We run supply flights to island clinics and field stations, and boats and hired helicopters keep letting us down. I'd like us to build our own VTOL fixed-wing cargo drone: up and down vertically from a small pad, with the distance flown on a wing. Plan on 60 a year. It has to carry 5 kg in the box our clinics already use, 250 x 200 x 140 mm. One person loads that from the side, and it must fly the same with the box full or left behind, with no ballast to shift. I want 60 km at 25 m/s with some battery left, and at least 1.4 times the loaded weight in vertical thrust, because the pads are gusty. Loaded take-off mass should stay under 25 kg, since that's the class we want to operate in.

It lives outdoors in sun, rain and sea air. It has to take a 3 g pull-up and a touchdown at 1 m/s. Our pads allow a span of 3.6 m at most. Between sites it rides in a van with a load bay 2.2 m long and 1.75 m wide. It can come apart for that, but nobody should be rewiring anything on a beach. Changing batteries has to be quick too.

Give it a small steadied camera that looks straight down and turns at least 135 degrees to either side, so we can check a pad before landing. And someone standing beside it, or holding a radio, must be able to cut every motor whatever the autopilot thinks it's doing.

The designer's answer:

**What the box and the pad ask for**

The mass limit is the hard one, so I start there. My target is 20 kg empty plus 5 kg of cargo. The pieces, as I draw them, add up to about 23 kg. With 1 kg of harness and the cargo that makes 29 kg, so I size everything at 29 kg, a weight of 284 N, and come back to the miss at the end.

Hovering takes about 120 A at 44.4 V, or 5.3 kW. Two 6-cell packs of 36 Ah in series hold 1.6 kWh, which is 18 minutes of hover. At 25 m/s that is only 27 km, so the wing must do the distance and the hover must be short.

I weigh tilting rotors against separate lift and cruise drives. Tilting saves motors, but each tilt joint carries full thrust and a jam loses the aircraft. I take four fixed lift rotors and a pusher. The price is about 2 kg of lift motors, controllers and rotors that do nothing in cruise.

The box sits under the wing at x = 743, 7 mm from the middle of the lift rotors at x = 736. If the empty aircraft balances between the rotors, loading 5 kg moves that point by 5 x 7 / 29, about 1 mm. The packs go ahead of it, against the pusher and tail behind.

**Two pairs of booms**

One pair of booms could carry both rotors and tail. At the tail's spacing, y = 425, rotors of 279 mm radius would reach in to y = 146, and the rear pair would cut through the pusher's disc, which reaches out to 228. At the rotors' spacing, y = 745, the tailplane would have to bridge almost 1.5 m. So the lift booms sit outboard and the tail booms inboard. The pusher's tips clear the tail booms by 188 mm. Upright fins and a flat tailplane tie the tail booms together behind it.

The motors hang under the lift booms, which keeps boom and wing out of the rotors' wash. Hover at 29 kg needs 2.2 N·m a motor at 5,100 rpm, against 2.4 rated and 3.2 peak. At the peak each rotor gives 103 N, 413 N in all, or 1.45 times the weight; I size the structure for 110 N.

All four booms are 25 x 1.5 tube in 7075. A lift boom sees 110 N x 398 mm = 44 N·m at its front clamp. Behind it, 12 mm holes for the leads remove about a sixth of the section; the 39 N·m there mean roughly 95 MPa against a yield near 500. The tail booms are governed by stiffness: half of a 75 N tail load, 944 mm behind the rear clamp, bends each one by about 20 mm. A bigger tube would add mass far aft, so I keep this one for now; that the tail is free of flutter has to be worked out, and checked by a shake test, before release.

**Wing and transport joint**

The span is 3.2 m and the area 0.93 m². The centre wing is 1.5 m wide and carries all the booms, so the outer panels come off without touching a motor. Each panel carries a kinked tube, 25 x 1.5, that slides into the main spar and sets the 2.5° dihedral. One M5 screw locks it, and the aileron's connector mates as the panel slides home. The tail slides onto its booms in the same way and takes one bolt a side.

The main spar is a 29 x 1.8 tube in 7075, with a section modulus of 985 mm³. Full lift thrust puts 220 N x 0.713 m = 157 N·m on it at the root rib, or 159 MPa. The 3 g pull-up is worse: half the lift, 427 N, acts 0.72 m out, giving 307 N·m and 312 MPa. That ignores the relief from the wing's own weight and any help from skins and rear spar. Aircraft practice wants 1.5 times the 3 g load held without breaking: 1.5 x 307 N·m / 985 mm³ = 468 MPa, against a yield near 500. A wall of 1.3 mm on the same bore has only 696 mm³ and would see 662 MPa. The spar gets a proof load before anyone flies.

Each of the six control surfaces has its own servo, all of one type and with the same linkage. At 30 m/s the full dynamic pressure on an aileron gives 551 Pa x 0.0195 m² x 0.026 m = 0.28 N·m. The servo is rated at 0.5 and peaks at 1.5.

**Skins, frames and fittings at 60 a year**

Carbon laminate would be lighter. It also means lay-up work and curing for every skin. I choose formed ASA sheet on laser-cut plywood frames, with drawn aluminium tube for spars, booms and legs, and pay in mass. ASA takes sunlight well. It also grows when hot, so plywood stringers hold the wing skins flat. The pod is split on its middle plane, and each half leans in 2.6° so that it leaves the tool. Against sea air the aluminium is anodised and the firewall painted; the other plywood must be varnished, which the model doesn't show yet.

Door frames, root caps, tail corners and control surfaces are hollow or doubly curved. They are printed in PA12 powder, since 60 sets don't justify moulds. Boom clamps, motor mounts and the ribs that take boom or pod loads are milled in 6061.

**Standing, loading, looking**

Each of the four legs swings on a pin against a polyurethane spring, which gives 24 mm of travel at the skids. A touchdown at 1 m/s brings 14.5 J, plus 6.8 J from the weight sinking, so the mean force is about 890 N. A spring that is linear over the whole travel peaks at twice the mean, so I size each leg for 445 N. With a lever of 171 mm at full travel that is 76 N·m, about 232 MPa at the pin hole. In 6061-T6, which yields near 240, the margin would be thin, so the legs are 7075, which yields near 500. The same peak is 6.3 g on the floors. Plywood of 4 mm would do for 4.5 g; 5 mm carries (5/4)² = 1.56 times as much, against the 1.4 needed. The beams glued under it see about 15 MPa.

Both doors are on the right side and hinge at the sill. The cargo door frame leaves 283 x 169 mm clear above the floor for a box of 250 x 140. The floor is level with the sill, so box and packs slide straight in between guides and are strapped.

The camera hangs on three direct-drive axes from a base that stands on four soft gel mounts. It is 130 g, so even 5 mm out of balance needs only 0.006 N·m of the 0.05 that each motor is rated for. Pointing straight down, its lens ends 28 mm above the ground, and full leg travel leaves 4 mm. It must be levelled before every landing.

**Current and the stop**

The packs feed a 300 A fuse, a current sensor, a contactor and a board with five fused outputs. Transition takes 175 A. All drives at their peak would take 310 A. A 200 A fuse would allow that only briefly, and a blown fuse would drop the aircraft; one of 300 A carries an overload of 3% for minutes. Plugs and contactor take 400 A in bursts, and the leads, 21 mm² of copper in insulation for 200 °C, warm by about 1.3 °C a second at 310 A, or 40 °C in a gust of half a minute. The contactor's enable loop runs through a button on the pod's side and a radio receiver's contact, so either opens it without the autopilot. The avionics are fed from ahead of the contactor and stay alive. Unlike leads get unlike plugs on the board. The compass goes up in the nose, away from the main leads.

The wing's harness plugs into the front bulkhead, within reach of the cargo door. The leads then run inside wing, booms and fins, apart from short drops between wing and booms. Fuse, contactor, board and autopilot sit on a tray that slides out through the battery door.

Assembly goes frame first, then the two shells round it, legs, avionics tray, centre wing, booms and lift units, tail and outer panels. Packs go in with the stop button pressed, and their plugs must come out again before the rotors and the propeller go on last.

**Check against the brief**

The model below doesn't have the lighter build, the stop buttons on the wing tips, the leg boots or the other weather protection that I ask for here; all of these hold up its release.

- Take-off mass under 25 kg: missed, at 29 kg. Lighter skins and frames are the first place to look. More than 4 kg must go, besides what the other changes add. Carbon skins on wing and tail, despite their lay-up, would save only part of the 2.1 kg of ASA there (2.2 m² of 0.9 mm), and packs cut from 360 A peak to the 310 A needed save 0.8 kg but hold only about 1.38 kWh, so a weight list must find the rest in frames, printed parts and drives. The pod can't be carbon, which would shield the stop receiver inside it.
- 5 kg in the given box, loaded from the side: met, but kneeling, since the wing passes over the cargo door only about 0.45 m above the ground.
- No ballast: to be confirmed by weighing. The box shifts the balance by about 1 mm if the empty aircraft balances between the rotors.
- Vertical thrust of 1.4 times the weight: to be measured on a thrust stand. For short bursts it is 1.45 by calculation at 29 kg, too close to call on an estimated hover torque; that is the motors' peak, and more current than the packs' plugs carry for long. Hover uses 92% of the motors' rated torque, so heat needs watching.
- 60 km at 25 m/s: to be tested. With an estimated 35 N of drag and 60% drive efficiency, 40 minutes take 0.97 kWh and two minutes of hover 0.18, out of 1.6 kWh.
- 3 g: to be tested, with the proof load on the main spar, the thin spot.
- Touchdown at 1 m/s: to be tested by dropping it. Floors and legs are sized for 6.3 g; the stress in the printed yokes, which take about 1.9 kN from each spring, has to be worked out first.
- Span: met, 3.2 m against 3.6 m.
- Van: met. With the outer panels off and the blades turned fore and aft it is 1.57 m wide and 1.99 m long, for a bay of 1.75 x 2.2 m.
- No rewiring: met. Quick battery change: met, through one door with two straps and two plugs.
- Camera: range met, 150° each way against 135°, and straight down, though legs and skids stand in the view aft. How steady it is remains to be tested, above all straight down. Panning turns the tilt axis, so pitching and banking both use up tilt, and a stop 3° past straight down would be struck in gusts. The tilt therefore runs 30° past it, and the autopilot's limit in hover is set to 25° of lean in any direction; 25° of pitch and 25° of bank together would make 35°.
- Stop: met by radio, for all five drives. By hand it is missed: a front rotor turns between the button and someone at the side, who has to reach in from the nose. A shallow button on each wing tip, 0.58 m outside the rotors, must join the loop; its wires and their poles in the wing's plugs must be doubled, or one bad contact cuts all motors in flight. That makes four more cores a side. The servos take all nine poles of the plug at the bulkhead and leave three of six at the panel, so larger plugs and the leads' way to the tip have to be worked out.
- Sun, rain and sea air: missed. Doors and wing joint are sealed, and a hood that is open below covers the cooling inlets. The air leaves through two holes under the tail's overhang, since outlets in the firewall would stand open to the rain; the slot there for the pusher's leads is still open in the model and must be filled with silicone. The leg openings are not closed. They need rubber boots, whose shape has to be worked out: each must follow its leg by about 8 mm at the skin and seat on the curved belly. The printed PA12 outside, such as doors and control surfaces, needs paint against sunlight, and the motors' bearings and the rod ends must be of stainless steel. Then the whole is to be tested. Carbon skins would also need glass cloth between them and the aluminium ribs, which would otherwise corrode.
- 60 a year: not shown yet. As drawn, nothing needs a hard mould, but the hours of printing, milling and gluing for five sets a month have to be added up. Carbon skins would bring back lay-up and curing for every set, and the rate would have to be checked again.

design.py (build123d, millimetres) builds the pieces and their assembly, and ends with product, the parts list, where each made piece names the folder of its shop programs. Its other words: bodies: what moves as one, the first standing still; joins: how the copies of a body hold; joints: a tree, each at 0 in the pose drawn; stops: copies that meet at the end of a range; loops: pins that close a linkage; cables: drawn only; order: each copy with the way it comes from, and how far; show: about six seconds of the product at work; bends: pressed aside as the other moves; carries: the load of its use; yearly: how many are made in a year; spec: the ratings, loads, sizes and flows of such a product; drives: what moves each axis; tools: tool points with their payload; balances: it walks, flies, swims or balances. Part 1 of 5:

FILE: design.py
"""VTOL fixed-wing cargo drone: four lift rotors, a pusher, an inverted-U tail. x runs aft from the nose, y to the right wing."""

import math
from bisect import bisect
from collections import namedtuple
from functools import cache

from build123d import *


BOND, SEAM = 0.1, 0.08  # glue line; each half's share of the one in a butt seam
SLIP = 0.2  # play of tabs and of tubes in bonded seats
SIDES = (-1, 1)  # left, right
CLEAR = {2.5: 2.9, 3: 3.4, 4: 4.5, 5: 5.5, 6: 6.6}  # clearance holes

# ---- Pod
POD = [  # x, half width, belly, crown, height of the widest line, fullness
    (0, 0, 243, 243, 243, 2), (4, 13, 228, 261, 243, 2), (20, 33, 205, 290, 244, 2), (50, 56, 180, 324, 247, 2.1),
    (100, 82, 155, 367, 252, 2.2), (160, 103, 135, 405, 258, 2.3), (230, 119, 125, 432, 264, 2.5), (310, 130, 122, 449, 270, 2.7),
    (420, 135, 122, 456, 275, 2.8), (560, 135, 122, 453, 278, 2.8), (750, 135, 122, 445, 280, 2.8), (900, 131, 123, 442, 284, 2.8),
    (1000, 117, 132, 439, 295, 2.8), (1070, 99, 154, 437, 310, 2.8), (1120, 81, 186, 434, 326, 2.8), (1160, 62, 230, 430, 340, 2.7),
    (1190, 43, 274, 423, 352, 2.5), (1215, 14, 325, 402, 362, 2.2)]
POD_WALL = 1.2
POD_DRAFT = 2.6  # each half leans in from the seam
NOTCH_X, NOTCH_Z, NOTCH_R = 1150, 302, 9  # the corner that is cut away for the pusher
TAIL_DECK, SKIRT_T = (12, 2), 4  # its skirt's height and its plate; the wall of its skirt and the nose cap's
FIREWALL_IN, FIREWALL_LIP = 3, (7, 3)  # the firewall's edge under the surface; the depth and thickness of the lip that takes its thrust
BATTERY_DOOR, CARGO_DOOR = (285, 558), (592, 895)  # from x, to x, on the right side
DOOR_Z, DOOR_R, DOOR_GAP = (196, 386), 20, 0.6
DOOR_LAP, DOOR_LIP, DOOR_RIM = 11, 10, (2, 2, 6)  # the frame laps the shell, and its lip backs the door; the play, width and depth of the door's rim
DOOR_FRAME_T, DOOR_SEAL_T, DOOR_SEAL_FREE, DOOR_SEAL_W = 4, 1.9, 3, 5
DOOR_HINGE, HINGE_IN, STALK_D, KNUCKLE, HINGE_PIN_L = (128, 186), 60, 9, (7, 5), 20  # the axis in y and z; from the door's ends; a knuckle's diameter and width
LATCH_IN, LATCH_Z, LATCH_D, LATCH_SEAT, KEEPER, CAM = 55, 356, 18, 3, 11, (28, 10, 2.5)  # seat and keeper lie so deep under the skin; the cam's reach, width and thickness
DOOR_OPEN = (157.3, 156.3)  # each door hangs against the right skid
AIR_INLETS, AIR_INLET_D = [(935, z) for z in (286, 308, 330)], 14  # x, z on the right side, abreast of the pusher's controller
INLET_HOOD = (43, 143, (272, 342), 2.5)  # length, y of its outside, z, wall
AIR_OUTLET, AIR_OUTLET_D = (1172, 266), 22  # x, z on each side, under the tail's overhang
SWITCH_XZ, STOP_XZ, STOP_D = (245, 345), (240, 264), 16  # arming switch and stop button, on the right side
PITOT_YZ, PITOT_D, STATIC_XZ, STATIC_D = (0, 243), 4, (80, 250), 4  # a static port lies flush in each side
SEAM_LAP, SEAM_STRIP_T = 12, 1  # strips behind the pod's seam lap each shell so far
NOSE_CAP, NOSE_CAP_IN = 8, 24  # where the shells begin, and where the cap ends inside them

# ---- Frame in the pod
PLY_THIN, FLOOR_T, PLY, PLY_THICK, PLY_RIB = 4, 5, 6, 9, 3
LASER_SLOT = 4.3  # the narrowest slot that the laser cuts through a bulkhead
NOSE_X, FRONT_X, REAR_X = 190, 572, 909  # front faces of the bulkheads
FLOOR_Z, SHELF_Z, DECK_Z = 207, 312, 424  # top faces; the floors are level with the doors' sills
FLOOR_HALF, SHELF_HALF, DECK_HALF = 115, 95, 56
TAB, BATTERY_TAB_Y, CARGO_TAB_Y, SHELF_TAB_Y = 30, 20, 56, 50
BEAM_Y, BEAM_H, BEAM_TAB = 52, 30, 16
FLOOR_BEAM, SHELF_BEAM, FLOOR_WINDOW = (80, 24, 12), (91, 14, 6), (68, 136)  # a beam's y, height and tab
STRAP_W, STRAP_T = 25, 1.2
BATTERY, BATTERY_XS, PACK_SOCKET, PACK_HANDLE = (90, 212, 78), (388, 494), (-30, 50), (30, 22)  # socket: x, z; handle: x, and how far it stands out
GUIDE_L, GUIDE_W, GUIDE_END, GUIDE_PLAY = 190, 6, 24, 2
HARNESS_LOOP = (40, 41)  # the room in the tie under the deck
HARNESS_Z, LIFT_PLUG_D, TRUNK_PLUG_D, TRUNK_PLUG_Y, HARNESS_PLUG_L = 371, 20, 14, 88, 26  # the wing's harness plugs into the front bulkhead
CARGO_BOX, CARGO_X, CARGO_STRAPS, HAND_SLOT = (250, 200, 140), 743, (675, 811), (90, 28)

# ---- Legs and skids
SKID_D, SKID_WALL, SKID_X, SKID_Y, SKID_Z = 12, 2.5, (545, 1080), 200, 9
LEG_D, LEG_WALL, LEG_X, LEG_RAKE, LEG_SPLAY = 20, 1.5, (601, 938), 20, 44
LEG_FOOT, LEG_HOLE = 16, 28
TEE_SPIGOT, TEE_BORE, TEE_NECK = 24, 12, 13
# Each leg swings on a pin in its yoke, and its inner end bears on a polyurethane spring: 24 mm of travel at the skids take up a landing at 1 m/s
LEG_PIVOT, LEG_LEVER, LEG_TOP, LEG_SWING = 210, 39, 260, 9  # pin and top along the leg from the skid's axis, the spring from the pin
LEG_PIN_D, LEG_PIN_GRIP, LEG_SPRING, LEG_PRELOAD = 6, 50, (20, 20), 0.5
YOKE_T, YOKE_DEPTH, YOKE_WALL, YOKE_SOCKET, YOKE_BOLTS = 6, LEG_PIN_GRIP - SLIP, 4, (-13, 26), [(-80, 166), (0, 190), (80, 166)]  # a socket's ends, along the leg from its pin

# ---- Wing
WING_X, WING_Z, INCIDENCE, DIHEDRAL = 650, 462, 3, 2.5
ROOT_CHORD, TIP_CHORD, HALF_SPAN = 320, 215, 1600
CREST, CREST_AT = 0.094, 0.33  # upper surface, in chords
FLAT_FROM, FLAT_SLOPE = 0.2, 2  # the flat underside begins here and closes at this angle
SKIN, EDGE = 0.9, 1.3  # wall, half the trailing edge
NOSE_LAP, NOSE_STRIP_T = 12, 0.9  # a strip behind each leading edge reaches so far aft under both skins
STRINGER = (PLY_RIB, 5)  # plywood strips that keep the wing's skins flat, and hold back their growth in the sun
CENTRE_STRINGERS = {1: (76, 117, 158, 198, 238, 274), -1: (36, 76, 116, 147, 196, 238, 280)}  # x under the upper skin, and on the lower
PANEL_STRINGERS = {  # skin, x at the root, and x at the tip unless it follows the taper
    "Long": [(1, 54, 0), (1, 128, 0), (1, 168, 0), (1, 208, 0), (-1, 38, 0), (-1, 80, 80)],
    "Middle": [(-1, 128, 0), (-1, 168, 0), (-1, 208, 0)], "Short": [(1, 243, 0), (1, 274, 0), (-1, 246, 0), (-1, 282, 0)], "Tip": [(-1, 168, 0), (-1, 208, 0)]}
PANEL_STRINGER_RUNS = {"Long": (11, 778), "Middle": (11, 555), "Short": (11, 402), "Tip": (665, 124)}  # start and length; the lower ones leave room for the servo
CENTRE_HALF, PANEL_Y, PANEL_SKIN = 750, 754, 800  # transport joint
MAIN_SPAR, REAR_SPAR, PANEL_SPAR = (100, 10, 29, 1.8), (212, 9, 14, 0.8), (68, 7.5, 18, 1)  # x, z, diameter, wall
JOINER_D, JOINER_WALL, JOINER_IN, JOINER_OUT, JOINER_R = 25, 1.5, 180, 300, 150
NOSE_L, NOSE_SPIGOT, LOCK_AT = 12, 18, 9  # the lock screw passes the joiner's wall into its nose
JOINER_PIN_S, JOINER_PIN_L = 5, 35  # a cross pin stops and clocks the joiner in the root cap
PIN_D, PIN_WALL, PIN_IN, PIN_OUT = 12, 1, 55, 35
HARD_RIB_T, ROOT_RIB_T, RIB_END, RIB_WEB, MILL_R = 10, 12, 296, 3.5, 3.5
ROOT_RIB_Y, CENTRE_RIB_Y, PANEL_RIB_S = 32, (160, 292, 610), (150, 293, 408, 545, 700)
CABLE_BAY, CABLE_WAY = (124, 192), 18  # the light ribs' window between the spars, and the width of the hard ribs' three
WING_BOLTS, POST_D, POST_H = ((715, 467.5), (886, 457.5)), 14, 20  # x and z of the heads
POST_FLANGE, POST_SPIGOT_D, BOLT_CAP_D = (24, 2), 10, 14  # the spigot passes the deck and stands on its nut, so no wood is clamped
RISER_X, RISER_Y, RISER_D = (783, 808, 833), 14, (22, 16, 22)  # holes in the pod's crown that pass the harness with its plugs
DROP, BOOM_SOCKET_D, BOOM_SOCKET_L = (15, 24, 5), 11.6, 22  # where the harness leaves the wing for the booms
SERVO_PLUG, HOLDER_L, HOLDER_NOSE = (26, 7.8, 3), 12, 8
JOINT_PLUG, JOINT_SOCKET_L, JOINT_PLUG_L, JOINT_PINS = (14, 10), 12, 10, (10, 6, 7)  # the halves of a transport joint's connector meet as the joint slides home
SADDLE_X, SADDLE, SADDLE_ROOM = 750, (138, 238, 62), (92, 210, 56)  # in plan: ahead of its widest place, behind it, half width
SADDLE_SEAL_W, SADDLE_SEAL_T, SADDLE_SEAL_FREE = 5, 1.4, 2
STUB, TIP_FULL = 10, 826  # how far fittings reach into the skins; where the tip begins to round off
ANTENNA_X, ANTENNA_Z, ANTENNA_D = 550, 456, 56

# ---- Booms and lift units
BOOM_D, BOOM_WALL = 25, 1.5
BOOM_BORE = BOOM_D + 0.04
LIFT_X, LIFT_Y, LIFT_Z, LIFT_TILT, LIFT_HALF = 736, 745, 428, 1.5, 464
LIFT_CLAMPS, LIFT_FEEDS, FEED_D, FEED_LEAN = (-66, 154), (47, 97), 12, 50  # along the boom from its middle
TAIL_Y, TAIL_Z, TAIL_BOOM_X, TAIL_CLAMPS = 425, 416, (735, 1860), (751, 868)
TAIL_FEED_X, TAIL_EXIT_X, TAIL_BOLT_X, TAIL_FEED_D = 822, 1886, 1800, 8  # the lead is threaded before its contacts are pushed into their housing
CLAMP_W, CLAMP_L, CLAMP_PAD, CLAMP_GAP, CLAMP_EAR, CLAMP_RING, CLAMP_SCREW_Y = 44, 14, 18.5, 1, 5, 3.5, 17
CLAMP_LIP = 1.5  # a saddle's lips straddle its pad, so that it cannot swivel
DRUM_D, DRUM_H, DRUM_WALL, DRUM_FLOOR, LID_T = 78, 31, 2, 3, 1.2
LID_SCREW_R, LID_SCREW_ANGLES, LOBE_R = 34.5, (60, 180, 300), 4
SLEEVE_D, SLEEVE_X, SLEEVE_ROOT, SLEEVE_SEAT, SLEEVE_BORE, LEAD_IN = 30, (40, 80), 50, BOOM_D + 0.1, 21, 0.5
LOCATOR_X, DOWEL_L, DOWEL_HOLE = 46, 6, 3.1  # a screw's tip clocks each mount on its boom, dowels clock the booms
EAR_Y, EAR_Z, EAR_SCREWS = 25, (-7.5, 6), ((61, 20), (74, 20))
SLIT, SLIT_R, SLIT_END = 1.5, 25, (62, 35)  # width, the saw's radius and where its centre stops
MOTOR_BOLT_R, LEAD_R, LEAD_SLOT = 15, 22, (7, 17)  # four M4 on a 30 circle
Motor = namedtuple("Motor", "d height stack")
LIFT_MOTOR, PUSH_MOTOR = Motor(68, 34, 18), Motor(63, 58, 40)
ROTOR_HUB_D, ROTOR_HUB_T, ROTOR_BOLT_R, ROTOR_PLATE_T = 30, 7, 9, 2  # four M3 on an 18 circle
ROTOR_BLADE = [(10, 22, 6, 0), (36, 28, 5.5, 17), (80, 46, 4.5, 20), (140, 44, 3.4, 12), (205, 33, 2.4, 8), (255, 21, 1.8, 7), (279, 8, 1, 6)]  # radius, chord, thickness, angle
ROTOR_PARKED = (35, 10, 15, -40)  # left front, right front, left rear, right rear
LIFT_ESC = (48, 34, 16)

# ---- Pusher
PUSH_Z, CROSS_T, CROSS_BOLT = 362, 4, 30
PUSH_HUB_D, PUSH_HUB_T = 32, 16
PUSH_BLADE = [(10, 22, 13, 0), (36, 24, 8, 40), (75, 35, 5.5, 35), (130, 33, 4, 22), (185, 24, 2.6, 16), (215, 16, 1.8, 14), (228, 7, 1, 13)]  # 53 N at 25 m/s
PUSH_ESC, PUSH_ESC_YZ, PUSH_ESC_SCREWS, PUSH_ESC_BAR = (56, 40, 20), (56, 308), (-18, 18), 18  # on a bar of the rear bulkhead

# ---- Tail
FIN_X, FIN_Z, CROWN_Z, CORNER_R = 1660, 432, 746, 40
FIN_CHORD, FIN_TOP = 302, (108, 320)  # leading and trailing edge at the top, from the root's nose
STAB_X, STAB_CHORD = 1783, 200
TAIL_EDGE, TAIL_STUB, CORNER_WALL = 0.8, 16, 1.2
FIN_SPAR, STAB_SPAR = (135, 0, 12, 0.8), (29, 0, 12, 0.8)
FIN_RIB_S, STAB_RIB_Y, STAB_CENTRE_T = (80, 196), (100, 290), 12
SOCKET_D, SOCKET_X = 29, (1652, FIN_X + FIN_CHORD)

# ---- Control surfaces, each with the same servo and linkage
HINGE_R, SURFACE_CHORD, SURFACE_WALL, COVE, WEB_AT = 7.5, 52, 0.8, 6, 11
AILERON_L, AILERON_S, RUDDER_L, END_GAP = 375, 620, 265, 2
WIRE_D, WIRE_HOLE, WIRE_POCKET = 2, 2.3, (6, 8)  # the outer end stands in a pocket, where pliers can draw it
AILERON_WIRE, LONG_WIRE, RUDDER_WIRE = (-197.5, 224.5), (-194.5, 210.5), (-141, 159)  # ends, from the surface's middle; the long one is the elevator's
LUG_W, LUG_R, LUG_SLOT = 4, 3.5, 4.6  # the middle hinge, which also holds the surface endwise
HORN, HORN_Y, HORN_T, BALL_W = 22, 18, 2, 6
SERVO, SERVO_AT, SERVO_SHAFT, SERVO_TOP = (35, 29, 15), 55, 8, 8.5  # case, its axis ahead of the hinge and from its end, its top from the rod
SERVO_EAR, SERVO_EAR_PITCH, SERVO_ARM_T = (14, 16), 42, 3
COVER, COVER_X, COVER_T, COVER_SCREW = (72, 60), -64.5, 1.2, (31.5, 25.5)
COVER_RIM, SERVO_PLUG_AT = (53.4, 1.8, 5), (-75, 20.5)  # the rim's width across, wall and height
ROD_END_H = 21

# ---- Camera gimbal
CAMERA_X, CAMERA_Z, CAMERA = 266, 66, (56, 42, 44)
CAMERA_Y = -10  # off the roll axis, to balance the tilt motor
PAN_RANGE, ROLL_RANGE, TILT_RANGE, OVERTRAVEL = (-150, 150), (-40, 40), (-120, 25), 3
STOP_PEG_D, STOP_R, PAN_STOP_R = 5, 20, 25  # pegs end each axis' travel just past its range
GIMBAL_MOTOR_D, GIMBAL_MOTOR_H, GIMBAL_BOLT_R, GIMBAL_BORE, GIMBAL_T = 28, 18, 8, 6, 4
PAN_Z, PAN_ARM_Z, PAN_HUB_D, PAN_HOLE, ARM_T, ROLL_X = 132, 111, 22, 27, 8, 64  # the roll motor's base lies ROLL_X behind the pan axis
LEAD_GROOVE = (44, 2)  # length and depth; the leads lie in it under the pan arm, bedded in silicone, clear of the camera's swing
BUFFER, BUFFER_STUD, GIMBAL_BUFFERS = 10, 8, [(x, y) for x in (-32, 32) for y in (-40, 40)]

# ---- Avionics: x, y and sizes; those with screws stand on a tray that slides out of the battery door
TRAY_X, TRAY_LOCK, TRAY_RAIL = (299, 544), (382, 81), (170, 4, 4, 2)  # a rail's length, foot, lap and lip
BOARD_AT, BOARD, BOARD_T, BOARD_R, BOARD_HOLES, STANDOFF = (474, 0), (130, 190), 2, 4, (61, 91), 12
ESC_PLUG_X, ESC_PLUG_Y, XT90_PITCH = -57, (-60, -30, 0, 30, 60), 11  # on the board: left front, left rear, pusher, right rear, right front
SIGNAL_PLUG, SERVO_PLUG_X, SERVO_PLUG_Y = (-40, 7), 56, (-62, -42, -22, 22, 42, 62)  # a throttle plug's x, and its y from its power plug
FEED_PADS, FEED_HOLE, FEED_WAYS, LUG = ((-22, -81), (-44, 81)), 6.4, (180, 35), (14, 1.5, 11, 28)  # plus and minus; a cable lug's eye, tongue, barrel and length
PILOT_PLUG, BACKUP_PLUG, CAMERA_PLUG, VIDEO_PLUG, AUX_PLUG, CONTACTOR_PLUG = (56, 0), (44, 84), (30, 84), (16, 84), (24, -84), (-24.5, 76)
PILOT_AT, PILOT, PILOT_FEET, DAMPER = (382, 0), (90, 48, 22), [(x, y) for x in (-38, 38) for y in (-17, 17)], (12, 10)
FUSE_AT, FUSE, FUSE_SCREWS = (330, 50), (28, 76, 28), (-28, 28)
SENSOR_AT, SENSOR, MAIN_D = (330, -10), (30, 12, 34), 8
CONTACTOR_AT, CONTACTOR, CONTACTOR_SCREWS = (330, -63), (50, 62, 28), (-22, 22)
RADIO_AT, RADIO = (250, 66), (54, 28, 13)
AIRSPEED_AT, AIRSPEED = (222, -12), (24, 18, 10)
KILL_AT, KILL = (226, 24), (36, 22, 12)
VIDEO_AT, VIDEO, VIDEO_FAN = (252, -60), (56, 40, 16), (-6, 25, 7)  # the fan's x, diameter and depth
CABLE_WINDOW = ((254, 284), (-28, 40))
COMPASS_XZ, COMPASS, COMPASS_SEAT_T = (50, 306), (22, 18, 7), 1.5  # hangs under the nose's crown, far from the main leads and the cargo


# ---------------------------------------------------------------- Places and plain features

def tan(degrees):
    return math.tan(math.radians(degrees))


def polar(r, degrees):
    return r * math.cos(math.radians(degrees)), r * math.sin(math.radians(degrees))


def aim(point, way):
    """A place at point whose z runs along way."""
    return Location(Plane(point, z_dir=way))


def spot(place, x=0, y=0, z=0):
    return (place * Pos(x, y, z)).position


def heading(place, x, y, z):
    return spot(place, x, y, z) - place.position


HERE, FLIP, UPRIGHT = Pos(), Rot(180, 0, 0), Rot(90, 0, 0)
ALONG_X, ALONG_Y = Location(Plane.YZ), Rot(-90, 0, 0)


def peg(d, start, end, *places, mode=Mode.ADD):
    """A cylinder along the z of each place."""
    with Locations(*(place * Pos(0, 0, (start + end) / 2) for place in places or [HERE])):
        Cylinder(d / 2, abs(end - start), mode=mode)


def hole(d, start, end, *places):
    peg(d, start, end, *places, mode=Mode.SUBTRACT)


def drilled(d, depth, *places):
    """Blind holes down the z of each place, ending in a drill's point."""
    hole(d, 0, -depth, *places)
    point = d / 2 / tan(59)
    with Locations(*(place * Pos(0, 0, -depth - point / 2) for place in places)):
        Cone(0, d / 2, point, mode=Mode.SUBTRACT)


def tapped(d, pitch, depth, *places):
    hole(d, 0, -depth, *places)
    drilled(d - pitch, depth + 3 * pitch, *places)


def countersunk(d, through, *places, cutter=0):
    """Seats for ISO 10642 heads; a sunk one shows the whole cutter."""
    tip, r = -1.12 * d, cutter / 2 or 1.12 * d
    hole(CLEAR[d], 0, -through, *places)
    seat = turned((0, tip), (r, tip + r), (r, d), (0, d))
    add([place * seat for place in places], mode=Mode.SUBTRACT)


def block(xs, ys, zs, r=0, place=HERE, mode=Mode.ADD):
    """A box between two x, two y and two z, its upright edges rounded by r."""
    w, h = abs(xs[1] - xs[0]), abs(ys[1] - ys[0])
    with BuildSketch(Plane(place * Pos(sum(xs) / 2, sum(ys) / 2, zs[0]))) as plan:
        RectangleRounded(w, h, r) if r else Rectangle(w, h)
    extrude(plan.sketch, zs[1] - zs[0], mode=mode)


def about(size, middle=0):
    return middle - size / 2, middle + size / 2


def window(xs, ys, r=0, mode=Mode.SUBTRACT):
    """In a sketch: a rectangle between two x and two y."""
    w, h = abs(xs[1] - xs[0]), abs(ys[1] - ys[0])
    with Locations((sum(xs) / 2, sum(ys) / 2)):
        RectangleRounded(w, h, r, mode=mode) if r else Rectangle(w, h, mode=mode)


def circles(d, points, mode=Mode.SUBTRACT):
    with Locations(*points):
        Circle(d / 2, mode=mode)


def rounded(corners, r):
    with BuildSketch() as outline:
        Polygon(*corners, align=None)
        fillet(outline.vertices(), r)
    return outline.sketch


def turned(*profile):
    """A solid of revolution about z, from (radius, z)."""
    with BuildPart() as solid:
        with BuildSketch(Plane.XZ) as half:
            Polygon(*profile, align=None)
        revolve(half.sketch, Axis.Z)
    return solid.part


def tube(d, wall, start, end, holes=()):
    """A length of tube along z, with (diameter, depth, place) holes."""
    with BuildPart() as length:
        with BuildSketch(Plane.XY.offset(start)) as ring:
            Circle(d / 2)
            Circle(d / 2 - wall, mode=Mode.SUBTRACT)
        extrude(ring.sketch, end - start)
        for size, depth, place in holes:
            hole(size, 1, -depth, place)
    return length.part


def radial(d, z, degrees):
    """The place on a tube's surface from which a cross hole is drilled."""
    return aim((*polar(d / 2, degrees), z), (*polar(1, degrees), 0))


def left(piece):
    return mirror(piece, Plane.XZ)


# ---------------------------------------------------------------- The pod's surface

POD_ROWS = [(math.sqrt(row[0]), *row[1:]) for row in POD]  # spaced by the root of x, which rounds the nose
POD_RATES = [[(q - p) / (b[0] - a[0]) for p, q in zip(a, b)] for a, b in zip(POD_ROWS, POD_ROWS[1:])]
POD_SLOPES = [POD_RATES[0], *([2 * p * q / (p + q) if p * q > 0 else 0 for p, q in zip(a, b)] for a, b in zip(POD_RATES, POD_RATES[1:])), POD_RATES[-1]]


def pod_surface(x, angle):
    """A point of the right side; the angle runs from -90 at the belly to 90 at the crown."""
    k = min(bisect([row[0] for row in POD_ROWS], math.sqrt(x)), len(POD) - 1) - 1
    step = POD_ROWS[k + 1][0] - POD_ROWS[k][0]
    t = (math.sqrt(x) - POD_ROWS[k][0]) / step
    _, half, belly, crown, widest, full = [
        (1 + 2 * t) * (1 - t) ** 2 * a + t * (1 - t) ** 2 * step * p + t * t * (3 - 2 * t) * b + t * t * (t - 1) * step * q
        for a, b, p, q in zip(POD_ROWS[k], POD_ROWS[k + 1], POD_SLOPES[k], POD_SLOPES[k + 1])]
    c, s = polar(1, angle)
    r = (abs(c) ** full + abs(s) ** full) ** (-1 / full)
    y = half * r * c
    return Vector(x, y, widest + ((crown - widest if s > 0 else widest - belly) - y * tan(POD_DRAFT)) * r * s)


def pod_normal(x, angle):
    return (pod_surface(x, angle + 0.1) - pod_surface(x, angle - 0.1)).cross(pod_surface(x + 0.01, angle) - pod_surface(x, angle)).normalized()


def pod_point(x, angle, depth=0):
    """The point at x that lies depth under the surface."""
    above, point = x, pod_surface(x, angle)
    for _ in range(4 if depth else 0):
        point = pod_surface(above, angle) - pod_normal(above, angle) * depth
        above = max(above + x - point.X, 0.01)
    return Vector(x, point.Y, point.Z)


def root_of(rising, low, high):
    for _ in range(24):
        middle = (low + high) / 2
        low, high = (middle, high) if rising(middle) < 0 else (low, middle)
    return low


def pod_side(x, z, depth=0):
    """The place on the right side at x and z; its z points outward."""
    angle = root_of(lambda a: pod_point(x, a, depth).Z - z, -90, 90)
    return aim(pod_point(x, angle, depth), pod_normal(x, angle))


def pod_section(x, depth):
    """The right half of a section, run on past the seam."""
    points = [pod_point(x, 12.5 * k, depth) for k in range(-8, 9)]
    return Wire([Edge.make_spline(points, parameters=list(range(17))), Edge.make_line(points[-1], points[0])])


def pod_stations(depth):
    length = POD[-1][0] - 5 - 2 * abs(depth)
    return [max(depth, 0) + 0.3 + length * (1 - math.cos(math.pi * k / 40)) / 2 for k in range(41)]


@cache
def pod_half(depth=0):
    """All of the right half that lies deeper than depth."""
    return Solid.make_loft([pod_section(x, depth) for x in pod_stations(depth)]).split(Plane.XZ, Keep.BOTTOM)


@cache
def pod_skin():
    return pod_half() - pod_half(POD_WALL)


def bulkhead_outline(x, depth=POD_WALL + BOND):
    """The room in the pod at x, drawn in y and z."""
    with BuildSketch() as outline:
        add(Plane.YZ.offset(x).to_local_coords(Face(pod_section(x, depth))))
        split(bisect_by=Plane.YZ)
        mirror(about=Plane.YZ)
    return outline.sketch


# ---------------------------------------------------------------- Wing and tail sections

class Panel(namedtuple("Panel", "length nose0 tail0 nose1 tail1 cambered")):
    """A flying surface: x aft, y along the span, z across its thickness; its edges at y = 0 and y = length."""

    def edges(self, s):
        t = s / self.length
        return self.nose0 + (self.nose1 - self.nose0) * t, self.tail0 + (self.tail1 - self.tail0) * t

    @property
    def sweep(self):
        return math.degrees(math.atan2(self.tail0 - self.tail1, self.length))

    def hinge(self, s, ahead=0):
        """x of the hinge line, or of a line so far ahead of it."""
        return self.edges(s)[1] - (SURFACE_CHORD + ahead) / math.cos(math.radians(self.sweep))

    def flat(self, s, x):
        """How far the flat flank lies from the chord plane."""
        if self.cambered:
            return EDGE + (self.edges(s)[1] - x) * tan(FLAT_SLOPE)
        return HINGE_R + (self.hinge(s) - x) * tan(FLAT_SLOPE)

    def curves(self, s, side, depth=0, cut=None):
        """Control points of the upper (1) or lower (-1) surface, depth under the skin, from the nose aft; a flat flank may be cut short."""
        nose, tail = self.edges(s)
        chord = tail - nose
        if self.cambered and side > 0:
            top, crest = CREST * chord - depth, nose + CREST_AT * chord
            return [[(nose + depth, 0), (nose + depth, 0.04 * chord - 0.7 * depth), (nose + 0.13 * chord + 0.3 * depth, top), (crest, top)],
                    [(crest, top), (nose + 0.56 * chord, top), (nose + 0.8 * chord, 0.05 * chord - 1.03 * depth), (tail - depth, EDGE - 0.8 * depth)]]
        on_flat = lambda x: (x, side * (self.flat(s, x) - depth))
        lead, start = on_flat(nose + 0.3 * FLAT_FROM * chord + 0.3 * depth), on_flat(nose + FLAT_FROM * chord)
        end = on_flat(cut or (tail - depth if self.cambered else self.hinge(s)))
        wedge = [] if cut or self.cambered else [[end, (tail - depth, side * max(TAIL_EDGE - depth, 0.1))]]
        return [[(nose + depth, 0), (nose + depth, 0.75 * lead[1]), lead, start], [start, end], *wedge]

    def height(self, s, x, side, depth=0):
        def along(points, t):
            return points[0] if len(points) == 1 else along([(a[0] + (b[0] - a[0]) * t, a[1] + (b[1] - a[1]) * t) for a, b in zip(points, points[1:])], t)
        curve = next(c for c in self.curves(s, side, depth) if c[-1][0] >= x)
        return along(curve, root_of(lambda t: along(curve, t)[0] - x, 0, 1))[1]

    def section(self, s, depth=0, cut=None):
        return joined(self.curves(s, 1, depth, cut), self.curves(s, -1, depth, cut))

    def body(self, start, end, depth=0):
        return Solid.make_loft([station(s) * self.section(s, depth) for s in (start, end)], True)

    def skin(self, side, start, end):
        """Half of the covering; on the tail it ends at the cove."""
        def crescent(s):
            cut = None if self.cambered else self.hinge(s, COVE)
            faces = [self.curves(s, side, depth, cut) for depth in (0, SKIN)]
            return joined(*(face + [[face[-1][-1], (face[-1][-1][0], 0)]] * self.cambered for face in faces))
        return Solid.make_loft([station(s) * crescent(s) for s in (start, end)], True)

    def lightening(self, s, xs, web=RIB_WEB):
        """A window in a rib, from one x to another."""
        corners = [(x, self.height(s, x, side, SKIN + BOND) - side * web) for x, side in ((xs[0], -1), (xs[1], -1), (xs[1], 1), (xs[0], 1))]
        return rounded(corners, min(MILL_R, 0.45 * (corners[3][1] - corners[0][1]), 0.45 * (corners[2][1] - corners[1][1])))

    def nose_part(self, start, end, depth):
        """What lies deeper than depth, from the leading edge to the end of its strip."""
        return self.body(start, end, depth).split(Plane((self.nose0 + NOSE_LAP, 0, 0), z_dir=(self.length, self.nose0 - self.nose1, 0)), Keep.BOTTOM)

    def stringer(self, s, side, root, tip=0):
        """The place at s on a line along the inside of a skin: y runs along the line, and z away from the skin."""
        tip = tip or root * self.tail1 / self.tail0
        def at(s, aft=0):
            x = root + (tip - root) * s / self.length + aft
            return Vector(x, s, self.height(s, x, side, SKIN + BOND))
        along, chordwise = at(self.length) - at(0), at(s, 0.5) - at(s, -0.5)
        inward = chordwise.cross(along) * -side
        return Location(Plane(at(s), along.cross(inward), inward))

    def linkage(self, s, side=1):
        """The place on the hinge line at s: y along it, x aft along the lower flank."""
        slope = math.degrees(math.atan(tan(FLAT_SLOPE) / math.cos(math.radians(self.sweep))))
        return Pos(self.hinge(s), side * s, HINGE_R - self.flat(s, self.hinge(s))) * Rot(0, 0, side * self.sweep) * Rot(0, -slope, 0)


def joined(first, second):
    """A closed outline from two chains of curves that both run aft."""
    links = [[first[k][k], second[k][k]] for k in (0, -1) if first[k][k] != second[k][k]]
    return Wire([Edge.make_line(*c) if len(c) == 2 else Edge.make_bezier(*c) for c in first + links[-1:] + second[::-1] + links[:-1]])


def station(s):
    return Plane.XZ.offset(-s)


PANEL_L, FIN_L, STAB_HALF = HALF_SPAN - PANEL_Y, CROWN_Z - CORNER_R - FIN_Z, TAIL_Y - CORNER_R
CENTRE = Panel(CENTRE_HALF, 0, ROOT_CHORD, 0, ROOT_CHORD, True)
OUTER = Panel(PANEL_L, 0, ROOT_CHORD, 0, TIP_CHORD, True)
FIN = Panel(FIN_L, 0, FIN_CHORD, *FIN_TOP, False)
STAB = Panel(STAB_HALF, 0, STAB_CHORD, 0, STAB_CHORD, False)

WING = Pos(WING_X, 0, WING_Z) * Rot(0, INCIDENCE, 0)
KINK = {side: Pos(0, side * PANEL_Y, MAIN_SPAR[1]) * Rot(side * DIHEDRAL, 0, 0) * Pos(0, 0, -MAIN_SPAR[1]) for side in SIDES}
PANEL = {side: WING * KINK[side] for side in SIDES}
LIFT_BOOM = {side: Pos(LIFT_X, side * LIFT_Y, LIFT_Z) * Rot(0, LIFT_TILT, 0) for side in SIDES}
TAIL_BOOM = {side: Pos(0, side * TAIL_Y, TAIL_Z) for side in SIDES}
FIN_AT = {side: Pos(FIN_X, side * TAIL_Y, FIN_Z) * Rot(90, 0, 0) for side in SIDES}
STAB_AT = Pos(STAB_X, 0, CROWN_Z)
AILERON, RUDDER = OUTER.linkage(AILERON_S), FIN.linkage(FIN_L / 2 + 1)
ELEVATOR = {side: STAB.linkage(side * (STAB_HALF + STAB_CENTRE_T / 2) / 2) for side in SIDES}
LEG_WAY = {side: Vector(-tan(LEG_RAKE), -side * tan(LEG_SPLAY), 1).normalized() for side in SIDES}
LEG = {(x, side): Location(Plane((x, side * SKID_Y, SKID_Z), Vector(1, 0, 0) - way * way.X, way)) for side, way in LEG_WAY.items() for x in LEG_X}


# ---------------------------------------------------------------- Pod

def door_prism(door, grow=0):
    """The outline of a door opening, grown all round, run through the right half."""
    with BuildPart() as prism:
        block((door[0] - grow, door[1] + grow), (DOOR_Z[0] - grow, DOOR_Z[1] + grow), (-150, -60), DOOR_R + grow, Location(Plane.XZ))
    return prism.part


def door_hinges(door):
    return [Pos(x, *DOOR_HINGE) for x in (door[0] + HINGE_IN, door[1] - HINGE_IN)]


@cache
def door_latches(door):
    """Places on the skin; x points to the keeper."""
    places = [pod_side(x, LATCH_Z) for x in (door[0] + LATCH_IN, door[1] - LATCH_IN)]
    return [Location(Plane(place.position, heading(place, 0, 0, 1).cross(Vector(-1, 0, 0)), heading(place, 0, 0, 1))) for place in places]


def leg_hole(x):
    """Round the leg in the middle of its swing."""
    return LEG[x, 1] * Pos(0, 0, LEG_PIVOT) * Rot(LEG_SWING / 2, 0, 0) * Pos(0, 0, -52) * FLIP


PAN_HOLES = [(d, 20, Pos(x, 0, PAN_ARM_Z) * FLIP) for d, x in ((PAN_HOLE, CAMERA_X), (STOP_PEG_D + 1, CAMERA_X - PAN_STOP_R))]
RISER_HOLES = [(d, 22, Pos(x, RISER_Y, WING_Z - 10)) for x, d in zip(RISER_X, RISER_D)]
ANTENNA_HOLE = (16, 14, Pos(ANTENNA_X, RISER_Y, ANTENNA_Z))  # passes the receiver's plug


def shell_holes(right):
    """(diameter, depth, place) of the holes in a shell, drawn on the right side."""
    holes = [*PAN_HOLES, *RISER_HOLES, *((LEG_HOLE, 50, leg_hole(x)) for x in LEG_X), (STATIC_D + BOND, 10, pod_side(*STATIC_XZ) * Pos(0, 0, 3)),
             (AIR_OUTLET_D, 14, pod_side(*AIR_OUTLET) * Pos(0, 0, 4))]
    holes += [(POST_FLANGE[0] + 1, 22, Pos(x, ROOT_RIB_Y, WING_Z - 10)) for x, _ in WING_BOLTS]
    if right:
        sides = [(12.2, SWITCH_XZ), (STOP_D + SLIP, STOP_XZ), *((AIR_INLET_D, xz) for xz in AIR_INLETS)]
        holes += [ANTENNA_HOLE, *((d, 10, pod_side(*xz) * Pos(0, 0, 3)) for d, xz in sides)]
        holes += [(STALK_D + 1, 20, hinge * ALONG_Y) for door in (BATTERY_DOOR, CARGO_DOOR) for hinge in door_hinges(door)]
    return holes


def pod_shell(right):
    with BuildPart() as shell:
        add(pod_skin())
        split(bisect_by=Plane.YZ.offset(NOSE_CAP))
        split(bisect_by=Plane.XZ.offset(-SEAM), keep=Keep.BOTTOM)
        block((NOTCH_X, NOTCH_X + 100), (NOTCH_Z, NOTCH_Z + 200), (-100, 10), NOTCH_R, Location(Plane.XZ), Mode.SUBTRACT)
        if right:
            add([door_prism(BATTERY_DOOR), door_prism(CARGO_DOOR)], mode=Mode.SUBTRACT)
        add([place * Solid.make_cylinder(d / 2, depth, Plane.XY.offset(-depth)) for d, depth, place in shell_holes(right)], mode=Mode.SUBTRACT)
    return shell.part


def make_right_shell():
    return pod_shell(True)


def make_left_shell():
    return left(pod_shell(False))


def make_nose_cap():
    """Closes the shells' tips, and holds the pitot tube."""
    under, axis = POD_WALL + BOND, ALONG_X * Pos(*PITOT_YZ)
    with BuildPart() as cap:
        add(pod_half().split(Plane.YZ.offset(NOSE_CAP - BOND), Keep.BOTTOM))
        add(pod_half(under).split(Plane.YZ.offset(NOSE_CAP_IN), Keep.BOTTOM))
        add(pod_half(under + SKIRT_T), mode=Mode.SUBTRACT)
        mirror(about=Plane.XZ)
        peg(PITOT_D + 5, 3, NOSE_CAP_IN, axis)
        hole(PITOT_D + SLIP, -1, NOSE_CAP_IN, axis)
    return cap.part


def seam_strip(xs, side, lap=SEAM_LAP):
    """Bonded behind the seam of the crown (1) or the belly (-1), from one frame to the next."""
    with BuildPart() as strip:
        add(pod_half(POD_WALL + BOND))
        block((xs[0] + BOND, xs[1] - BOND), (-1, lap), about(240, PITOT_YZ[1] + side * 120), mode=Mode.INTERSECT)
        add(pod_half(POD_WALL + BOND + SEAM_STRIP_T), mode=Mode.SUBTRACT)
        for d, depth, place in RISER_HOLES * (xs == CARGO_BAY and side > 0):
            hole(d, 0, -depth, place)
        mirror(about=Plane.XZ)
    return strip.part


BATTERY_BAY, CARGO_BAY = (NOSE_X + PLY_THIN, FRONT_X), (FRONT_X + PLY, REAR_X)
NOSE_BAY, TAIL_BAY = (NOSE_CAP_IN, NOSE_X), (REAR_X + PLY, NOTCH_X - PLY_THICK - BOND - FIREWALL_LIP[1])


def make_nose_crown_strip():
    """A rib under it carries the level seat of the compass."""
    (x, z), (length, width, _) = COMPASS_XZ, COMPASS
    with BuildPart() as strip:
        block(about(length, x), (0, width / 2), (z, z + COMPASS_SEAT_T))
        block(about(length, x), (0, COMPASS_SEAT_T), (z, WING_Z))
        add(pod_half(POD_WALL + BOND + SEAM_STRIP_T / 2), mode=Mode.INTERSECT)
        mirror(about=Plane.XZ)
        add(seam_strip(NOSE_BAY, 1))
    return strip.part


def make_nose_belly_strip():
    return seam_strip(NOSE_BAY, -1)


def make_battery_crown_strip():
    with BuildPart() as strip:
        add(seam_strip(BATTERY_BAY, 1))
        hole(ANTENNA_HOLE[0], 0, -ANTENNA_HOLE[1], ANTENNA_HOLE[2])
    return strip.part


def make_battery_belly_strip():
    """Also doubles the skin round the camera's hub, and carries the stop of its pan."""
    post = CAMERA_X - PAN_STOP_R
    with BuildPart() as strip:
        add(seam_strip(BATTERY_BAY, -1, PAN_HOLE / 2 + 5))
        peg(STOP_PEG_D, PAN_ARM_Z + 1, pod_point(post, -90, POD_WALL + BOND).Z + 3, Pos(post, 0))
        hole(PAN_HOLE, PAN_ARM_Z, PAN_Z, Pos(CAMERA_X, 0))
    return strip.part


def make_cargo_crown_strip():
    return seam_strip(CARGO_BAY, 1)


def make_cargo_belly_strip():
    return seam_strip(CARGO_BAY, -1)


def make_tail_crown_strip():
    return seam_strip(TAIL_BAY, 1)


def make_tail_belly_strip():
    return seam_strip(TAIL_BAY, -1)


def door(opening):
    """A skin with a stiffening rim, two forks for its hinges and two seats for its latches."""
    (play, rim, depth), (knuckle, width), (y, z) = DOOR_RIM, KNUCKLE, DOOR_HINGE
    with BuildPart() as panel:
        add(pod_half())
        add(door_prism(opening, -DOOR_GAP), mode=Mode.INTERSECT)
        add(pod_half(depth), mode=Mode.SUBTRACT)
        add(pod_half(POD_WALL) - (door_prism(opening, -DOOR_LIP - play) - door_prism(opening, -DOOR_LIP - play - rim)), mode=Mode.SUBTRACT)
        for hinge in door_hinges(opening):
            for x in about(HINGE_PIN_L - width, hinge.position.X):
                skin = [tuple(pod_side(x, DOOR_Z[0] + up, under).position)[1:] for up, under in ((1, -0.7), (3, 0.6), (18, 0.6))]
                with BuildSketch(Plane.YZ.offset(x)) as fork:
                    circles(knuckle, [DOOR_HINGE], Mode.ADD)
                    Polygon((y - knuckle / 2, z), (y + knuckle / 2, z), (y + knuckle / 2, z + 16), *skin[::-1], align=None)
                extrude(fork.sketch, width / 2, both=True)
            hole(DOWEL_HOLE, *about(HINGE_PIN_L + 2), hinge * ALONG_X)
        peg(LATCH_D + 10, -POD_WALL + 0.2, -LATCH_SEAT, *door_latches(opening))
        hole(LATCH_D + 0.3, 2, -LATCH_SEAT, *door_latches(opening))
    return panel.part


def door_frame(opening):
    """A ring bonded behind the shell. Its lip carries the seal and the latches' ramps; two stalks reach out through the shell to the hinge pins."""
    under, hinges = POD_WALL + BOND, door_hinges(opening)
    with BuildPart() as ring:
        add(door_prism(opening, DOOR_LAP) - door_prism(opening, -DOOR_LIP))
        peg(STALK_D + 9, -30, 10, *(hinge * ALONG_Y for hinge in hinges))
    with BuildPart() as frame:
        add(pod_half(under))
        add(ring.part, mode=Mode.INTERSECT)
        add(door_prism(opening) - pod_half(under + DOOR_SEAL_T), mode=Mode.SUBTRACT)
        peg(STALK_D, -24, KNUCKLE[0] / 2 + 0.5, *(hinge * ALONG_Y for hinge in hinges))
        add(pod_half(under + DOOR_FRAME_T), mode=Mode.SUBTRACT)
        hole(DOWEL_HOLE + SLIP, -STALK_D, STALK_D, *(hinge * ALONG_X for hinge in hinges))
        for latch in door_latches(opening):
            with BuildSketch(Plane(latch * Pos(CAM[0] - 5, 0) * ALONG_X)) as ramp:
                Polygon((-4, -KEEPER), (4, -KEEPER), (14, 3.5 - KEEPER), (-14, 3.5 - KEEPER), align=None)
            extrude(ramp.sketch, 7)
    return frame.part


def door_seal(opening):
    """Drawn at its free thickness, into the door that squeezes it."""
    with BuildPart() as seal:
        add(pod_half(POD_WALL + BOND + DOOR_SEAL_T - DOOR_SEAL_FREE))
        add(door_prism(opening, -1) - door_prism(opening, -1 - DOOR_SEAL_W), mode=Mode.INTERSECT)
        add(pod_half(POD_WALL + BOND + DOOR_SEAL_T), mode=Mode.SUBTRACT)
    return seal.part


def make_battery_door():
    return door(BATTERY_DOOR)


def make_cargo_door():
    return door(CARGO_DOOR)


def make_battery_door_frame():
    return door_frame(BATTERY_DOOR)


def make_cargo_door_frame():
    return door_frame(CARGO_DOOR)


def make_battery_door_seal():
    return door_seal(BATTERY_DOOR)


def make_cargo_door_seal():
    return door_seal(CARGO_DOOR)


def mortises(y, top, thickness, width=TAB):
    """In a bulkhead: slots for a pair of tabs."""
    for middle in {-y, y}:
        window(about(max(width + SLIP, LASER_SLOT), middle), about(max(thickness + SLIP, LASER_SLOT), top - thickness / 2))


def tabs(xs, y, width=TAB):
    for middle in {-y, y}:
        window(xs, about(width, middle), mode=Mode.ADD)


def beam_mortises(beam, floor, thickness=PLY_THIN):
    y, height, tab = beam
    mortises(y, floor - thickness - (height - tab) / 2, tab, PLY_THIN)


def make_nose_bulkhead():
    with BuildPart() as bulkhead:
        with BuildSketch():
            add(bulkhead_outline(NOSE_X))
            window(about(184), (FLOOR_Z + 12, SHELF_Z - 22), 22)
            window(about(120), (SHELF_Z + 10, SHELF_Z + 78), 32)
            window(about(96), (FLOOR_Z - 52, FLOOR_Z - 16), 17)
            mortises(BATTERY_TAB_Y, FLOOR_Z, FLOOR_T)
            mortises(SHELF_TAB_Y, SHELF_Z, PLY_THIN)
            beam_mortises(FLOOR_BEAM, FLOOR_Z, FLOOR_T)
            beam_mortises(SHELF_BEAM, SHELF_Z)
        extrude(amount=PLY_THIN)
    return bulkhead.part


LEG_PINS = [tuple(spot(LEG[LEG_X[0], side], 0, 0, LEG_PIVOT))[1:] for side in SIDES]  # y and z
LIFT_PLUG_Y = [side * abs(ESC_PLUG_Y[rear]) for rear in (0, 1) for side in SIDES]
PUSH_ESC_HOLES = [(PUSH_ESC_YZ[0] + y, PUSH_ESC_YZ[1]) for y in PUSH_ESC_SCREWS]


def main_bulkhead(x, front):
    """Takes the wing deck above and a leg yoke below."""
    with BuildPart() as bulkhead:
        with BuildSketch():
            add(bulkhead_outline(x))
            if front:
                window(about(212), (FLOOR_Z + 14, SHELF_Z - 26), 25)
                window(about(200), (SHELF_Z + 10, HARNESS_Z - 20), 12)
                circles(LIFT_PLUG_D + SLIP, [(y, HARNESS_Z) for y in (0, *LIFT_PLUG_Y)])  # the pusher's leads pass in the middle
                circles(TRUNK_PLUG_D + SLIP, [(side * TRUNK_PLUG_Y, HARNESS_Z) for side in SIDES])
                mortises(BATTERY_TAB_Y, FLOOR_Z, FLOOR_T)
                mortises(SHELF_TAB_Y, SHELF_Z, PLY_THIN)
                beam_mortises(SHELF_BEAM, SHELF_Z)
            else:
                window(about(204), (FLOOR_Z + 14, PUSH_ESC_YZ[1] - PUSH_ESC_BAR / 2), 25)
                window(about(196), (PUSH_ESC_YZ[1] + PUSH_ESC_BAR / 2, DECK_Z - 46), 25)
                circles(CLEAR[3], PUSH_ESC_HOLES)
            mortises(CARGO_TAB_Y, FLOOR_Z, FLOOR_T)
            beam_mortises(FLOOR_BEAM, FLOOR_Z, FLOOR_T)
            circles(LEG_PIN_D + 4, LEG_PINS)
            mortises(0, DECK_Z, PLY_THICK, 2 * TAB)
            mortises(BEAM_Y, DECK_Z - PLY_THICK - (BEAM_H - BEAM_TAB) / 2, BEAM_TAB, PLY)
            circles(CLEAR[5], YOKE_BOLTS)
            window(about(76), (LEG_PINS[0][1] - 16, LEG_PINS[0][1] + 8), 10)
        extrude(amount=PLY)
    return bulkhead.part


def make_front_bulkhead():
    return main_bulkhead(FRONT_X + PLY, True)


def make_rear_bulkhead():
    return main_bulkhead(REAR_X + PLY, False)


CROSS_BOLTS = [(y, z) for y in about(2 * CROSS_BOLT) for z in about(2 * CROSS_BOLT)]
FIREWALL_HOLES = [(CLEAR[4], (y, PUSH_Z + z)) for y, z in CROSS_BOLTS]

def make_firewall():
    with BuildPart() as firewall:
        with BuildSketch():
            add(bulkhead_outline(NOTCH_X, FIREWALL_IN))
            window(about(LEAD_SLOT[1] + 3), about(LEAD_SLOT[0] + 3, PUSH_Z - LEAD_R), 4)
            window(about(56), (NOTCH_Z - 60, NOTCH_Z - 20), 16)  # cooling air leaves here, into the tail
            for d, centre in FIREWALL_HOLES:
                circles(d, [centre])
        extrude(amount=PLY_THICK)
    return firewall.part


def make_firewall_ring():
    """Seats the firewall's square edge in the pod's taper."""
    seat, (lip_depth, lip) = NOTCH_X - PLY_THICK - BOND, FIREWALL_LIP
    with BuildPart() as ring:
        add(pod_half(POD_WALL + BOND))
        block((seat - lip, NOTCH_X), (-1, 100), (FLOOR_Z, WING_Z), mode=Mode.INTERSECT)
        for depth, start in ((FIREWALL_IN - BOND, seat), (lip_depth, seat - lip - 1)):
            extrude(Pos(start - NOTCH_X, 0) * Face(pod_section(NOTCH_X, depth)), 20, dir=(1, 0, 0), mode=Mode.SUBTRACT)
        mirror(about=Plane.XZ)
    return ring.part


def make_tail_deck():
    """Closes the pod under the pusher; its skirt is bonded into the shells."""
    under = POD_WALL + BOND
    with BuildPart() as deck:
        add(pod_half(under))
        block((NOTCH_X + BOND, NOTCH_X + 100), (-1, 100), (NOTCH_Z - TAIL_DECK[0], NOTCH_Z), mode=Mode.INTERSECT)
        add(pod_half(under + SKIRT_T).split(Plane.XY.offset(NOTCH_Z - TAIL_DECK[1]), Keep.BOTTOM), mode=Mode.SUBTRACT)
        mirror(about=Plane.XZ)
    return deck.part


def strap_slots(stations, half):
    for x in stations:
        for side in SIDES:
            window(about(STRAP_W + 2, x), about(4, side * (half + STRAP_T / 2)), 1)


FLOOR_HOLES = [(CAMERA_X + x, y) for x, y in GIMBAL_BUFFERS]


def make_battery_floor():
    """A hand reaches the front legs' pins through its last window."""
    front, back = BATTERY_BAY
    with BuildPart() as floor:
        with BuildSketch():
            Polygon((front, -88), (front + 120, -FLOOR_HALF), (back, -FLOOR_HALF), (back, FLOOR_HALF), (front + 120, FLOOR_HALF), (front, 88), align=None)
            tabs((NOSE_X, front), BATTERY_TAB_Y)
            tabs((back, back + PLY), BATTERY_TAB_Y)
            strap_slots(BATTERY_XS, BATTERY[1] / 2)
            circles(GIMBAL_MOTOR_D + 14, [(CAMERA_X, 0)])
            window((front + 12, CAMERA_X - 38), about(FLOOR_WINDOW[1]), 10)
            window((CAMERA_X + 40, BATTERY_XS[0] - 58), about(FLOOR_WINDOW[1]), 10)
            for x in BATTERY_XS:
                window(about(FLOOR_WINDOW[0], x), about(FLOOR_WINDOW[1]), 14)
            circles(CLEAR[3], FLOOR_HOLES)
        extrude(amount=FLOOR_T)
    return floor.part


@cache
def make_load_guide():
    """Bonded to a floor beside a load, whose far corner lies at the origin; its mouth is flared."""
    far, side, out = -GUIDE_PLAY, GUIDE_PLAY, GUIDE_PLAY + GUIDE_W
    with BuildPart() as guide:
        with BuildSketch():
            Polygon((-GUIDE_END, -out), (out, -out), (out, GUIDE_L), (out - 2, GUIDE_L), (side, GUIDE_L - 16), (side, far), (-GUIDE_END, far), align=None)
        extrude(amount=PLY)
    return guide.part


def make_cargo_floor():
    """A hand reaches the rear legs' pins through its last window."""
    front, back = CARGO_BAY
    with BuildPart() as floor:
        with BuildSketch():
            window(CARGO_BAY, about(2 * FLOOR_HALF), mode=Mode.ADD)
            tabs((front - PLY, back + PLY), CARGO_TAB_Y)
            strap_slots(CARGO_STRAPS, CARGO_BOX[1] / 2)
            for side in SIDES:
                window(about(FLOOR_WINDOW[0], CARGO_X + side * 82), about(FLOOR_WINDOW[1]), 14)
                window(about(FLOOR_WINDOW[0], CARGO_X), (side * 10, side * FLOOR_WINDOW[1] / 2), 14)
        extrude(amount=FLOOR_T)
    return floor.part


def beam(bay, sizes, reach, straps=()):
    """Stands on edge under a floor, which lies on y = 0; its tabs reach so far into the bulkheads."""
    _, height, tab = sizes
    with BuildPart() as joist:
        with BuildSketch():
            window(bay, (-height, 0), mode=Mode.ADD)
            window((bay[0] - reach[0], bay[1] + reach[1]), about(tab, -height / 2), mode=Mode.ADD)
            for x in straps:
                window(about(STRAP_W + 2, x), (-2, 1))
        extrude(amount=PLY_THIN)
    return joist.part


SHARED_TAB = PLY / 2 - BOND  # the two floors' beams meet in the front bulkhead


@cache
def make_battery_beam():
    return beam(BATTERY_BAY, FLOOR_BEAM, (PLY_THIN, SHARED_TAB), BATTERY_XS)


@cache
def make_cargo_beam():
    return beam(CARGO_BAY, FLOOR_BEAM, (SHARED_TAB, PLY), CARGO_STRAPS)


@cache
def make_shelf_beam():
    return beam(BATTERY_BAY, SHELF_BEAM, (PLY_THIN, PLY))


def around(at, offsets):
    return [(at[0] + x, at[1] + y) for x, y in offsets]


TRAY_Z = SHELF_Z + PLY_THIN
BOARD_CORNERS = [(sx * BOARD_HOLES[0], sy * BOARD_HOLES[1]) for sx in SIDES for sy in SIDES]
TRAY_HOLES = around(BOARD_AT, BOARD_CORNERS) + around(FUSE_AT, [(0, y) for y in FUSE_SCREWS]) + around(CONTACTOR_AT, [(0, y) for y in CONTACTOR_SCREWS])
TRAY_SEATS = [Pos(*p) * FLIP for p in TRAY_HOLES]


def make_shelf():
    front, back = BATTERY_BAY
    with BuildPart() as shelf:
        with BuildSketch():
            window(BATTERY_BAY, about(2 * SHELF_HALF), mode=Mode.ADD)
            tabs((NOSE_X, back + PLY), SHELF_TAB_Y)
            window(*CABLE_WINDOW, 10)
            window((TRAY_X[0] + 10, TRAY_X[1] - 10), about(144), 16)
            circles(CLEAR[4], [TRAY_LOCK])
        extrude(amount=PLY_THIN)
    return shelf.part


def make_avionics_tray():
    """Fitted out on the bench; its screws lie flush, so that it slides on the shelf."""
    with BuildPart() as tray:
        with BuildSketch():
            window(TRAY_X, about(2 * SHELF_HALF + 4), 5, Mode.ADD)
            window(about(BOARD[0] - 24, BOARD_AT[0]), about(BOARD[1] - 24), 16)
            window(about(PILOT[1] - 6, PILOT_AT[0]), about(PILOT[0] - 36), 10)
            window(about(PILOT[1] - 6, PILOT_AT[0]), (-SHELF_HALF + 10, -PILOT[0] / 2 - 8), 10)
            circles(CLEAR[4], [TRAY_LOCK])
        extrude(amount=PLY_THIN)
        countersunk(3, PLY_THIN, *TRAY_SEATS)
    return tray.part
